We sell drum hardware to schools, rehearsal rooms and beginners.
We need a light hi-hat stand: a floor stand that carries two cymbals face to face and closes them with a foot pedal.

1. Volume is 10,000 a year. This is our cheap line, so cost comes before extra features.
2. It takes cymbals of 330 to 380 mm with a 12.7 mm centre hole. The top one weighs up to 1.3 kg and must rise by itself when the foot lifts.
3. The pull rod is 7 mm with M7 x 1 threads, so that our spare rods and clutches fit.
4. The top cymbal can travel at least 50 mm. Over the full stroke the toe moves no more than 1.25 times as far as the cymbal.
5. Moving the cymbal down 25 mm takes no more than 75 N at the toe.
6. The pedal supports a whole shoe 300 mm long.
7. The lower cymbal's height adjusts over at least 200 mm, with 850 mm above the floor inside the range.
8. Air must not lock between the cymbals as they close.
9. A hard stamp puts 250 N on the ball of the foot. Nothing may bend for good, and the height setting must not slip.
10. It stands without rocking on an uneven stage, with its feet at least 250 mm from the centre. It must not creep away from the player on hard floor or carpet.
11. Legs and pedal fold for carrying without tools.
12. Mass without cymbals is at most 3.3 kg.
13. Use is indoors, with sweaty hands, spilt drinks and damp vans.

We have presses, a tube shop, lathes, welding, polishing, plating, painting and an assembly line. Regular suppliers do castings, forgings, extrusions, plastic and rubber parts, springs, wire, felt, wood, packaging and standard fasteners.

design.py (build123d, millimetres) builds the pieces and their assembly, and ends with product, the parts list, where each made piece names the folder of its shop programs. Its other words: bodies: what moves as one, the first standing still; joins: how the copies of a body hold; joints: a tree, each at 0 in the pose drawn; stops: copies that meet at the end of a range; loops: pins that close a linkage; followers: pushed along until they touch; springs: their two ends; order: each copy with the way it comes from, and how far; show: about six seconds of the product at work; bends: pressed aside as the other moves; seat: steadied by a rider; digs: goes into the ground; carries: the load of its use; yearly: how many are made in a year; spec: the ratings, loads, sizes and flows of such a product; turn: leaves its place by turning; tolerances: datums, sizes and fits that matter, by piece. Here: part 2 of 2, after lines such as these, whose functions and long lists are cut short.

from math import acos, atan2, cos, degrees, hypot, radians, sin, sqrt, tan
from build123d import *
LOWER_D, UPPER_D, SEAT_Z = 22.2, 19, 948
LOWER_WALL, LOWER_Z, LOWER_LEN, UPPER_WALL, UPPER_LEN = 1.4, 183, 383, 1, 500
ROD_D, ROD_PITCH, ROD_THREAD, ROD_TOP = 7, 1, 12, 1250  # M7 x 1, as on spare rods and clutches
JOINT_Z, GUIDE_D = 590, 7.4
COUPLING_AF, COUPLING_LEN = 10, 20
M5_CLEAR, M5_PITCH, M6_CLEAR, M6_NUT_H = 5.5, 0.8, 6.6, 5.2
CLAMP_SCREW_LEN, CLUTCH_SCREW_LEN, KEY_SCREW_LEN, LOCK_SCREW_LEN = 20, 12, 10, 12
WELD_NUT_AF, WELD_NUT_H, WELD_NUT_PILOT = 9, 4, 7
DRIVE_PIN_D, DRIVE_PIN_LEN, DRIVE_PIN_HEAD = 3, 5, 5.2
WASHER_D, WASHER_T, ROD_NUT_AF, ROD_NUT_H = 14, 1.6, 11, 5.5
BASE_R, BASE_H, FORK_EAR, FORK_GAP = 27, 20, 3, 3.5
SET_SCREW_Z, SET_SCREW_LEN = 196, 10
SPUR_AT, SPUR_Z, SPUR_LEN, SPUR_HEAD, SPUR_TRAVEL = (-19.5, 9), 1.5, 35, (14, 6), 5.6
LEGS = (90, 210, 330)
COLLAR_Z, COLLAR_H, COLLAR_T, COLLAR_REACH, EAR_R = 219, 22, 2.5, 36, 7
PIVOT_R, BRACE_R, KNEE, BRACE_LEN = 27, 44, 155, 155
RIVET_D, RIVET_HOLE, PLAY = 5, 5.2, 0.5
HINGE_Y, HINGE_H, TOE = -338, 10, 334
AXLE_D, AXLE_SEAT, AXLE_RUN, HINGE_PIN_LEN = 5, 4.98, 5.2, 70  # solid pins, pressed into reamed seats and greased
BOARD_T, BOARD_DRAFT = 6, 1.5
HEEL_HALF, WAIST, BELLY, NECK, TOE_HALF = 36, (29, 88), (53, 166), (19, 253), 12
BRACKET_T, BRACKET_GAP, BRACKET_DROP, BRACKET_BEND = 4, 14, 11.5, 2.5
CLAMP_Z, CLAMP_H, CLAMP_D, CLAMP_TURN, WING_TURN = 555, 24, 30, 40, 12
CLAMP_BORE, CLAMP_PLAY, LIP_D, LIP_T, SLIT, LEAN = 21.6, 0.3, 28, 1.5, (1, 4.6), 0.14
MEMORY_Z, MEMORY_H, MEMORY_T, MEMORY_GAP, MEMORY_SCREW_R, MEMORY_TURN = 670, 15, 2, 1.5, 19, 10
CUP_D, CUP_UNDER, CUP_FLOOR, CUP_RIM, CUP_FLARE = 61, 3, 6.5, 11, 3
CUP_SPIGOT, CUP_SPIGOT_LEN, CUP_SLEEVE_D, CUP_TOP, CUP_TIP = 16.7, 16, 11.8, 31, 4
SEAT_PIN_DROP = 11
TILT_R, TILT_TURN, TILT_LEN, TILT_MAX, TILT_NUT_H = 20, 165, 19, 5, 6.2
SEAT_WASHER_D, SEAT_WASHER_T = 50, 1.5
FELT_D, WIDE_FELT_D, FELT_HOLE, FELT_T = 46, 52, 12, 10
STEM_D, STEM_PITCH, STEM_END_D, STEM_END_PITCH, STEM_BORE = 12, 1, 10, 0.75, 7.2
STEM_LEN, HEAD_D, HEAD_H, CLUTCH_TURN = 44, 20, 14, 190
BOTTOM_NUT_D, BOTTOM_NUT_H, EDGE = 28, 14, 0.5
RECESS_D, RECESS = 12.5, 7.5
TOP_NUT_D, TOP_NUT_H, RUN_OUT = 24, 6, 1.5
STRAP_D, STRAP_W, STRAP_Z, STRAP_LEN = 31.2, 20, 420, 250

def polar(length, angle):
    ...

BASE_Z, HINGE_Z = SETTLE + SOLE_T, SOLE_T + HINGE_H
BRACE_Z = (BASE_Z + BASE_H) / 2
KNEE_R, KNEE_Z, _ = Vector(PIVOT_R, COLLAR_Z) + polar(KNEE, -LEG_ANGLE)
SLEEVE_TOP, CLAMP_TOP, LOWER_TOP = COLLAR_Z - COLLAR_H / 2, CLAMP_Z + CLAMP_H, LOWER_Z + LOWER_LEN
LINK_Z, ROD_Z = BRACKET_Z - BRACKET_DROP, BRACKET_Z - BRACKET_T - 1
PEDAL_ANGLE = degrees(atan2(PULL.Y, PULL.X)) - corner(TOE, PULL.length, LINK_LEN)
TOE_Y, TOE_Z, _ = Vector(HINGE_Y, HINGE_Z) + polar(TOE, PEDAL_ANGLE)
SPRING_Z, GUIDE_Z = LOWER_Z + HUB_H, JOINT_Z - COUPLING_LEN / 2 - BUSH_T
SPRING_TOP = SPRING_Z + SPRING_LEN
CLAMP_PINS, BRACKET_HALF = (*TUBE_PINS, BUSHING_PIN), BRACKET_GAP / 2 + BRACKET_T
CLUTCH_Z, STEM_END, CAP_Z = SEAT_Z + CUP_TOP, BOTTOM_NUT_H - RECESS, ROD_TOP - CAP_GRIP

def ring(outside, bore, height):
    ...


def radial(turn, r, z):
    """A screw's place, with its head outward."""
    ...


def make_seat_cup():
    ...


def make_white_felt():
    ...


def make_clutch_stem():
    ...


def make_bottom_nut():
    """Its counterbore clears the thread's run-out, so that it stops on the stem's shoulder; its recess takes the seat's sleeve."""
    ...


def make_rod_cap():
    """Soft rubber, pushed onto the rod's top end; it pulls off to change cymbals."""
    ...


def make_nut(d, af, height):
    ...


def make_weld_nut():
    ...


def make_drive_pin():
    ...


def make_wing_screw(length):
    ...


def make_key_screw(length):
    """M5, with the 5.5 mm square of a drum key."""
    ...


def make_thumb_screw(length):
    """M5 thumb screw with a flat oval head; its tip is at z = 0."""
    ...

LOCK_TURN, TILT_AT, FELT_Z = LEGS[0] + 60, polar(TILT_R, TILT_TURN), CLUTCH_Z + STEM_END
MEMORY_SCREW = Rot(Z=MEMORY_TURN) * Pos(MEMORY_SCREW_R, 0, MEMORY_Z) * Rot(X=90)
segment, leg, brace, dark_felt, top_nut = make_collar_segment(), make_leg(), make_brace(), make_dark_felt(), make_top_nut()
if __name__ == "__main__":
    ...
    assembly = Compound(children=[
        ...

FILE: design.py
        MEMORY_SCREW * Pos(Z=MEMORY_GAP / 2 + MEMORY_T) * make_key_screw(KEY_SCREW_LEN),  # Memory screw-1
        MEMORY_SCREW * Rot(X=180) * Pos(Z=MEMORY_GAP / 2 + MEMORY_T) * Rot(Z=30) * make_weld_nut(),  # Memory nut-1
        Rot(Z=TILT_TURN) * Pos(Z=SEAT_Z) * make_seat_cup(),  # Seat cup-1
        radial(TILT_TURN - 90, UPPER_D / 2, SEAT_Z - SEAT_PIN_DROP) * make_drive_pin(),  # Seat pin-1

        Rot(Z=TILT_TURN) * Pos(TILT_R, 0, SEAT_Z + CUP_FLOOR - TILT_NUT_H) * make_nut(5, 8, TILT_NUT_H),  # Tilt nut-1
        Pos(TILT_AT) * Pos(Z=SEAT_Z + CUP_FLOOR) * Rot(Z=20) * make_thumb_screw(TILT_LEN),  # Tilt screw-1
        Pos(Z=SEAT_Z + CUP_FLOOR) * ring(SEAT_WASHER_D, 13, SEAT_WASHER_T),  # Tilt washer-1
        *[Pos(Z=z) * dark_felt for z in (SEAT_Z + CUP_FLOOR + SEAT_WASHER_T, FELT_Z + FELT_T)],  # Dark felt
        Rot(Z=CLUTCH_TURN) * Pos(Z=CLUTCH_Z) * make_clutch_stem(),  # Clutch stem-1
        Pos(Z=CLUTCH_Z - RECESS) * make_bottom_nut(),  # Bottom nut-1
        Pos(Z=FELT_Z) * make_white_felt(),  # White felt-1
        *[Pos(Z=FELT_Z + 2 * FELT_T + k * TOP_NUT_H) * top_nut for k in range(2)],  # Top nut
        radial(CLUTCH_TURN, ROD_D / 2 + CLUTCH_SCREW_LEN, CLUTCH_Z + STEM_LEN + HEAD_H / 2) * Rot(Z=90) * make_wing_screw(CLUTCH_SCREW_LEN),  # Clutch screw-1
        Pos(Z=CAP_Z) * make_rod_cap(),  # Rod cap-1
        Pos(Z=STRAP_Z) * ring(STRAP_D, LOWER_D, STRAP_W),  # Strap-1
    ])


def thread(male, d, pitch, start, end):
    return {"male": male, "d": d, "pitch": pitch, "from": [0, 0, start], "to": [0, 0, end]}


def made(name, material, finish, **more):
    return {name: {"folder": name.lower().replace(" ", "_"), "material": material, "finish": finish, **more}}


def bought(name, sold_as, grams, *threads, finish="chrome", **more):
    return {name: {"bought": sold_as, "material": "mild steel", "finish": finish, "grams": grams, "threads": list(threads), **more}}


def rivet(name, length, grams):
    return bought(name, f"semi-tubular rivet {RIVET_D} x {length}, oval head, steel", grams, finish="zinc steel", set=True)


def put(way, travel, *copies):
    return {"put": list(copies), "from": list(way), "travel": travel}


def joint(name, kind, on, moves, at, axis, span, **more):
    return {"name": name, "type": kind, "on": on, "moves": moves, "at": list(at), "axis": list(axis), "range": span, **more}


def on_leg(turn, r, z):
    return list(polar(r, turn) + Vector(0, 0, z))


STEEL, STRIP, BAR, GREY = "mild steel S235", "steel DC01", "free-cutting steel 11SMnPb30", "#62625f paint"
X, Y, Z, BELOW = (1, 0, 0), (0, 1, 0), (0, 0, 1), (0, 0, -1)
PEDAL_END, LINK_SWING, STROKE, CLUTCH_UP = 3.92, 39, 77.4, 90
PEDAL_DOWN = PEDAL_ANGLE - PEDAL_END
FOLD, LEG_FOLD, BRACE_FOLD = 98.3, 41, 38
PACK, PLAYING = 106.8, {"clutch": CLUTCH_UP, "pack": 0}
TILT_TRAVEL = 360 / M5_PITCH * (TILT_R + SEAT_WASHER_D / 2) * tan(radians(TILT_MAX))
BALL_OF_FOOT = (Pos(0, HINGE_Y, HINGE_Z) * Rot(X=PEDAL_ANGLE) * Pos(0, NECK[1], BOARD_T)).position
NUMBERED, SEGMENTS = list(enumerate(LEGS, 1)), ("Lock segment-1", "Collar segment-1", "Collar segment-2")

product = {
    "name": "hi-hat stand",
    "yearly": 10000,
    "pieces": {
        **made("Base", "zinc", "chrome"),
        **made("Frame", "zinc", "chrome"),
        **made("Height clamp", "zinc", "chrome"),
        **made("Footboard", "aluminium A380", GREY),
        **made("Heel plate", "aluminium A380", GREY),
        **made("Lower tube", STEEL, "chrome"),
        **made("Upper tube", STEEL, "chrome"),
        **made("Leg", STEEL, "chrome"),
        **made("Brace", STEEL, "chrome"),
        **made("Collar segment", STEEL, "chrome"),
        **made("Lock segment", STEEL, "chrome"),
        **made("Collar ring", STEEL, "chrome"),
        **made("Memory collar", STEEL, "chrome"),
        **made("Pressure plate", STEEL, "zinc steel"),
        **made("Pull link", STEEL, "chrome"),
        **made("Link bracket", STRIP, "chrome", threads=[
            {"male": False, "d": ROD_D, "pitch": ROD_PITCH, "from": [0, BRACKET_DROP - BRACKET_T, 0], "to": [0, BRACKET_DROP, 0]}]),
        **made("Stabiliser", "spring steel", "zinc steel", flexible=True),
        **made("Lower rod", STEEL, "zinc steel", threads=[thread(True, ROD_D, ROD_PITCH, z, z + ROD_THREAD) for z in (0, JOINT_Z - ROD_Z - ROD_THREAD)]),
        **made("Upper rod", STEEL, "chrome", threads=[thread(True, ROD_D, ROD_PITCH, 0, ROD_THREAD)]),
        **made("Coupling nut", BAR, "zinc steel", threads=[thread(False, ROD_D, ROD_PITCH, -COUPLING_LEN / 2, COUPLING_LEN / 2)]),
        **made("Spring", "spring steel", "oiled spring steel"),
        **made("Spur spring", "spring steel", "oiled spring steel"),
        **made("Base sole", "rubber", "black rubber"),
        **made("Heel sole", "rubber", "black rubber"),
        **made("Rod cap", "rubber", "black rubber"),
        **made("Bottom plug", "PA6", "black plastic"),
        **made("Spring bushing", "PA6", "black plastic"),
        **made("Clamp bushing", "PA6", "white plastic", flexible=True),
        **made("Seat cup", "PA6", "#6c6e6a plastic"),
        **made("Base pad", "felt", "#b5aa8c felt"),
        **made("Cushion", "felt", "#303030 felt"),
        **made("Dark felt", "felt", "#38383a felt"),
        **made("White felt", "felt", "#e8e6de felt"),
        **made("Clutch stem", BAR, "chrome", threads=[thread(True, STEM_END_D, STEM_END_PITCH, 0, STEM_END - 2 * STEM_END_PITCH),
                                                      thread(True, STEM_D, STEM_PITCH, STEM_END, STEM_LEN - 2 * STEM_PITCH)]),
        **made("Bottom nut", BAR, "chrome", threads=[thread(False, STEM_END_D, STEM_END_PITCH, RECESS, BOTTOM_NUT_H - RUN_OUT)]),
        **made("Top nut", BAR, "chrome", threads=[thread(False, STEM_D, STEM_PITCH, 0, TOP_NUT_H)]),
        # Frame, stabiliser and set screws go in with thread lock, which is not listed as a join
        "Frame screw": {"bought": "ISO7380 M5x16", "finish": "chrome"},
        "Stabiliser screw": {"bought": "ISO7380 M4x8"},
        "Set screw": {"bought": f"ISO4026 M6x{SET_SCREW_LEN}"},
        "Hinge pin": {"bought": f"ISO2338 {AXLE_D}x{HINGE_PIN_LEN}"},
        "Toe pin": {"bought": f"ISO2338 {AXLE_D}x{2 * TOE_HALF}"},
        "Link pin": {"bought": f"ISO2338 {AXLE_D}x{2 * BRACKET_HALF:g}"},
        # The riveter's stroke is set to leave the play, so that legs and braces turn
        **rivet("Collar rivet", 12, 2),
        **rivet("Knee rivet", 10, 1.7),
        **rivet("Base rivet", 12, 2),
        "Clamp nut": {"bought": "ISO4032 M6"},
        "Tilt nut": {"bought": "ISO7040 M5"},
        **bought("Weld nut", "hexagon weld nut M5, DIN 929", 1.7, thread(False, 5, M5_PITCH, -0.7, WELD_NUT_H)),

        **bought("Memory nut", "hexagon weld nut M5, DIN 929", 1.7, thread(False, 5, 0.8, -0.7, WELD_NUT_H)),
        **bought("Rod nut", "hexagon nut M7, DIN 934", 3.1, thread(False, ROD_D, ROD_PITCH, 0, ROD_NUT_H), finish="zinc steel"),
        **bought("Stabiliser washer", "large or penny washer M5, 20 x 1.2, zinc steel", 2.8, finish="zinc steel"),
        **bought("Spur", f"pedal spur screw M5 x {SPUR_LEN}, knurled head, hardened point", 12, thread(True, 5, M5_PITCH, 4, SPUR_LEN), finish="zinc steel"),
        **bought("Rod washer", "plain washer M7, DIN 125, 14 x 1.6", 1.4, finish="zinc steel"),
        **bought("Tilt washer", "large or penny washer M12, 50 x 1.5, zinc steel", 21.6, finish="zinc steel"),
        **bought("Lock screw", f"spade-head thumb screw M5 x {LOCK_SCREW_LEN}", 4.3, thread(True, 5, M5_PITCH, 1 - LOCK_SCREW_LEN, 0)),
        **bought("Memory screw", f"drum key tension screw M5 x {KEY_SCREW_LEN}, square 5.5, steel, chrome", 3.5, thread(True, 5, 0.8, 0, -KEY_SCREW_LEN)),

        **bought("Clamp screw", f"wing screw M6 x {CLAMP_SCREW_LEN}, DIN 316, steel, chrome", 15, thread(True, 6, 1, -CLAMP_SCREW_LEN, 0)),
        **bought("Clutch screw", f"wing screw M6 x {CLUTCH_SCREW_LEN}, DIN 316, steel, chrome", 13.5, thread(True, 6, 1, -CLUTCH_SCREW_LEN, 0)),
        **bought("Tilt screw", "spade-head thumb screw M5 x 20", 5.5, thread(True, 5, M5_PITCH, -TILT_LEN, 0), finish="blackened steel"),
        **bought("Seat pin", "grooved pin 3 x 5, round head, steel, ISO 8746", 0.5, finish="zinc steel"),
        **bought("Clamp pin", "grooved pin 3 x 5, round head, steel, ISO 8746", 0.5, finish="zinc steel"),
        **bought("Strap", f"hook-and-loop strap {STRAP_W} x {STRAP_LEN}, black", 5, finish="black plastic", material="PA6"),
        **bought("Cross pin", "slotted spring pin ISO 8752 2.5 x 12, heavy duty", 0.3, finish="oiled spring steel", material="spring steel"),
    },
    # Wing, thumb and key screws are slackened to free a setting; they stand tight, as parts of their bodies
    "bodies": {
        "frame": ["Base-1"],
        "spur": ["Spur-1"],
        "heel": ["Heel plate-1", "Heel sole-1", "Hinge pin-1", "Stabiliser-1", "Stabiliser washer-1", "Stabiliser screw-1"],
        "board": ["Footboard-1", "Toe pin-1"],
        "link": ["Pull link-1"],
        "rod": ["Lower rod-1", "Upper rod-1", "Coupling nut-1", "Link bracket-1", "Link pin-1", "Rod nut-1", "Rod washer-1", "Rod washer-2",
                "Cushion-1", "Spring bushing-1", "Spring bushing-2", "Cross pin-1", "Cross pin-2", "Rod cap-1"],
        "clutch": ["Clutch stem-1", "Bottom nut-1", "White felt-1", "Dark felt-2", "Top nut-1", "Top nut-2", "Clutch screw-1"],
        "upper tube": ["Upper tube-1", "Seat cup-1", "Seat pin-1", "Tilt nut-1"],
        "memory collar": ["Memory collar-1", "Memory screw-1", "Memory nut-1"],
        "tilt screw": ["Tilt screw-1"],
        "seat": ["Tilt washer-1", "Dark felt-1"],
        "collar": ["Collar ring-1", *SEGMENTS, "Weld nut-1", "Lock screw-1", *[f"Collar rivet-{n}" for n, _ in NUMBERED]],
        **{f"leg {n}": [f"Leg-{n}", f"Knee rivet-{n}"] for n, _ in NUMBERED},
        **{f"brace {n}": [f"Brace-{n}"] for n, _ in NUMBERED},
    },
    "joins": [
        ["Base pad-1", "Base-1", "glue"],
        ["Base sole-1", "Base-1", "glue"],
        ["Heel sole-1", "Heel plate-1", "glue"],
        ["Strap-1", "Lower tube-1", "glue"],  # at one end only, so that it unwinds
        *[[segment, "Collar ring-1", "weld"] for segment in SEGMENTS],  # two spot welds each, on a mandrel, either side of the middle
        ["Weld nut-1", "Lock segment-1", "weld"],  # short fillets above and below, where it meets the round face
        ["Memory nut-1", "Memory collar-1", "weld"],  # projection weld
        *[[f"Clamp pin-{n}", copy, "press"] for n in (1, 2) for copy in ("Height clamp-1", "Lower tube-1")],
        ["Clamp pin-3", "Height clamp-1", "press"],  # it stands in the bushing's tapered slit
        ["Seat pin-1", "Upper tube-1", "press"],
        ["Tilt nut-1", "Seat cup-1", "press"],
        ["Hinge pin-1", "Heel plate-1", "press"],
        ["Toe pin-1", "Footboard-1", "press"],
        ["Link pin-1", "Link bracket-1", "press"],
        ["Rod cap-1", "Upper rod-1", "press"],  # by hand
        *[[f"Cross pin-{n}", "Lower rod-1", "press"] for n in (1, 2)],
    ],
    "joints": [
        # For packing the stabiliser's arms are squeezed, 6 mm each, out of the lugs, and the pedal swings up on the link pin;
        # heel and stabiliser, which then also fold on the hinge pin, go with the board as one
        joint("pack", "hinge", "frame", "heel", (0, 0, LINK_Z), (-1, 0, 0), [0, PACK], holds_by=["Stabiliser-1", "Base-1"]),
        joint("spur", "screw", "frame", "spur", (*SPUR_AT, BASE_H), BELOW, [0, 360 * SPUR_TRAVEL / M5_PITCH], pitch=M5_PITCH,
              holds_by=["Spur spring-1", "Spur-1"]),
        # Without cymbals the clutch lies on the seat's sleeve; it is set higher before the pedal can move
        joint("pedal", "hinge", "heel", "board", (0, HINGE_Y, HINGE_Z), (-1, 0, 0), [0, PEDAL_DOWN], after=PLAYING),
        joint("link", "hinge", "board", "link", (0, TOE_Y, TOE_Z), X, [0, LINK_SWING], after=PLAYING),
        joint("rod", "slide", "frame", "rod", (0, 0, LOWER_Z), BELOW, [0, STROKE], after=PLAYING),
        # Loosened, clutch, upper tube and memory collar also turn about the rod; with the cap pulled off, the clutch lifts off too
        joint("clutch", "slide", "rod", "clutch", (0, 0, CLUTCH_Z), Z, [0, CAP_Z - CLUTCH_Z - STEM_LEN - HEAD_H], holds_by=["Clutch screw-1", "Upper rod-1"]),
        joint("height", "slide", "frame", "upper tube", (0, 0, CLAMP_TOP), Z, [LOWER_Z + UPPER_LEN - SEAT_Z, 20], comes_out=True,
              after={"memory": 250, "clutch": CLUTCH_UP}, holds_by=["Clamp bushing-1", "Upper tube-1"]),
        joint("memory", "slide", "upper tube", "memory collar", (0, 0, MEMORY_Z), Z,
              [CLAMP_TOP + LIP_T + MEMORY_H / 2 - MEMORY_Z, SEAT_Z - SEAT_PIN_DROP - (DRIVE_PIN_HEAD + MEMORY_H) / 2 - MEMORY_Z],
              holds_by=["Memory collar-1", "Upper tube-1"]),
        joint("tilt screw", "screw", "upper tube", "tilt screw", TILT_AT + Vector(0, 0, SEAT_Z), Z, [0, TILT_TRAVEL], pitch=M5_PITCH,
              holds_by=["Tilt nut-1", "Tilt screw-1"]),
        # Washer and felt lie loose round the sleeve; they rock on the washer's rim, and lift right off
        joint("tilt", "turn-slide", "upper tube", "seat", on_leg(TILT_TURN, -SEAT_WASHER_D / 2, SEAT_Z + CUP_FLOOR), Z,
              {"slide": [0, CUP_TOP - RECESS - CUP_FLOOR - SEAT_WASHER_T - FELT_T], "turn": [0, TILT_MAX]}, about=polar(1, TILT_TURN - 90), lifts_off=True),
        joint("fold", "slide", "frame", "collar", (0, 0, COLLAR_Z), Z, [0, FOLD], lifted=True, holds_by=["Lock screw-1", "Lower tube-1"]),
        *[joint(f"leg {n}", "hinge", "collar", f"leg {n}", on_leg(turn, PIVOT_R, COLLAR_Z), polar(1, turn + 90), [0, LEG_FOLD], lifted=True)
          for n, turn in NUMBERED],
        *[joint(f"brace {n}", "hinge", "frame", f"brace {n}", on_leg(turn, BRACE_R, BRACE_Z), polar(1, turn - 90), [0, BRACE_FOLD], lifted=True)
          for n, turn in NUMBERED],
    ],
    "bends": [["Stabiliser-1", "Base-1"]],
    "loops": [
        {"between": ["link", "rod"], "at": [0, 0, LINK_Z], "axis": X},
        *[{"between": [f"leg {n}", f"brace {n}"], "at": on_leg(turn, KNEE_R, KNEE_Z), "axis": polar(1, turn + 90)} for n, turn in NUMBERED],
    ],
    "followers": [{"joint": "tilt.turn", "between": ["Tilt washer-1", "Tilt screw-1"], "toward": -1}],
    "stops": [
        {"joint": "pack", "at": PACK, "between": ["Heel plate-1", "Height clamp-1"]},
        {"joint": "pedal", "at": 0, "between": ["Cushion-1", "Frame-1"]},
        {"joint": "pedal", "at": PEDAL_DOWN, "between": ["Footboard-1", "Base pad-1"]},
        {"joint": "tilt.slide", "at": 0, "between": ["Tilt washer-1", "Seat cup-1"]},
        {"joint": "fold", "at": 0, "between": ["Collar ring-1", "Frame-1"]},
        {"joint": "fold", "at": FOLD, "between": ["Leg-1", "Frame-1"]},
    ],
    "springs": [{"copy": "Spring-1", "from": ["frame", [0, 0, SPRING_Z]], "to": ["rod", [0, 0, SPRING_TOP]]},
                {"copy": "Spur spring-1", "from": ["frame", [*SPUR_AT, BASE_H]], "to": ["spur", [*SPUR_AT, SPUR_Z + SPUR_LEN]]}],
    "digs": ["Spur-1"],
    "order": [
        {"put": ["Base-1"]},
        put(Z, 10, "Frame-1"),
        put(Z, 20, "Frame screw-1", "Frame screw-2"),
        put(Z, 10, "Base pad-1", "Spur spring-1"),
        put(Z, 40, "Spur-1"),
        put(BELOW, 10, "Base sole-1"),
        put(Z, 40, "Bottom plug-1"),
        put(Z, 30, "Lower tube-1"),
        put(Y, 25, "Set screw-1"),
        {"group": "collar", "steps": [{"put": ["Collar ring-1"]}, *[put(polar(1, turn + 60), 30, copy) for turn, copy in zip(LEGS, SEGMENTS)],
                                      put(polar(1, LOCK_TURN), 5, "Weld nut-1")]},
        put(Z, 360, "@collar"),
        *[step for n, turn in NUMBERED for step in (
            put(polar(1, turn), 30, f"Leg-{n}"), put(polar(1, turn - 90), 15, f"Collar rivet-{n}"),
            put(polar(1, turn), 30, f"Brace-{n}"), put(polar(1, turn - 90), 15, f"Base rivet-{n}", f"Knee rivet-{n}"))],
        put(polar(1, LOCK_TURN), 15, "Lock screw-1"),
        {"group": "pull rod", "steps": [{"put": ["Lower rod-1"]}, put(X, 12, "Cross pin-1", "Cross pin-2"), put(Z, 20, "Spring bushing-2"),
                                        put(Z, 15, "Coupling nut-1"), *[put(BELOW, 240, copy) for copy in ("Rod washer-2", "Spring bushing-1", "Spring-1")]]},
        put(Z, 410, "@pull rod"),
        *[put(BELOW, 20, copy) for copy in ("Cushion-1", "Rod washer-1", "Rod nut-1")],
        {"group": "pedal", "steps": [{"put": ["Heel plate-1"]}, put(Z, 20, "Footboard-1"), put(X, 75, "Hinge pin-1"), put(Y, 20, "Pull link-1"),
                                     put(X, 26, "Toe pin-1"), put(Z, 20, "Link bracket-1"), put(X, 24, "Link pin-1")]},
        put(BELOW, 8, "@pedal"),  # the rod is turned into the bracket from above
        *[put(BELOW, 12, copy) for copy in ("Stabiliser-1", "Stabiliser washer-1", "Stabiliser screw-1", "Heel sole-1")],
        {"group": "clamp", "steps": [{"put": ["Height clamp-1"]}, put(BELOW, 25, "Clamp nut-1"), put(Z, 15, "Pressure plate-1"),
                                     put(Z, 15, "Clamp bushing-1"), put(polar(1, CLAMP_TURN), 20, "Clamp screw-1")]},
        put(Z, 160, "Strap-1"),
        put(Z, 50, "@clamp"),
        *[put(polar(1, CLAMP_TURN + turn), 6, f"Clamp pin-{n}") for n, (turn, _) in enumerate(CLAMP_PINS, 1)],
        put(Z, 15, "Upper rod-1"),
        {"group": "top", "steps": [
            {"group": "memory", "steps": [{"put": ["Memory collar-1"]}, put(polar(1, MEMORY_TURN + 90), 8, "Memory nut-1"),
                                          put(polar(1, MEMORY_TURN - 90), 15, "Memory screw-1")]},
            {"put": ["Upper tube-1"]}, put(Z, 290, "@memory"), put(Z, 20, "Seat cup-1"), put(polar(1, TILT_TURN - 90), 6, "Seat pin-1"),
            put(Z, 10, "Tilt nut-1"), put(BELOW, 12, "Tilt screw-1"),
            put(Z, 30, "Tilt washer-1"), put(Z, 30, "Dark felt-1")]},
        put(Z, 810, "@top"),
        {"group": "clutch", "steps": [{"put": ["Clutch stem-1"]}, *[put(BELOW, 45, copy) for copy in (
            "Top nut-2", "Top nut-1", "Dark felt-2", "White felt-1", "Bottom nut-1")]]},
        put(Z, 285, "@clutch"),
        put(polar(1, CLUTCH_TURN), 12, "Clutch screw-1"),
        put(Z, 30, "Rod cap-1"),
    ],
    "tolerances": {"together": [["Height clamp", "Lower tube"]]},
    "carries": [{"on": ["Dark felt-1"], "newtons": 170}],
    "spec": {
        "grams": 3000,
        "work": [{"drive": "pedal", "by": "foot", "out": "rod", "travel": STROKE}],
        "loads": [{"on": "Footboard-1", "newtons": 250, "way": BELOW, "at": list(BALL_OF_FOOT)},
                  {"on": "Seat cup-1", "newtons": 300, "way": BELOW}],
    },
    "show": [
        {"move": {"clutch": CLUTCH_UP}, "seconds": 1},
        *[{"move": {"pedal": angle, "pack": 0}, "seconds": 0.6} for angle in (PEDAL_DOWN, 0) * 3],
        {"move": {"clutch": 0}, "seconds": 1},
    ],
}
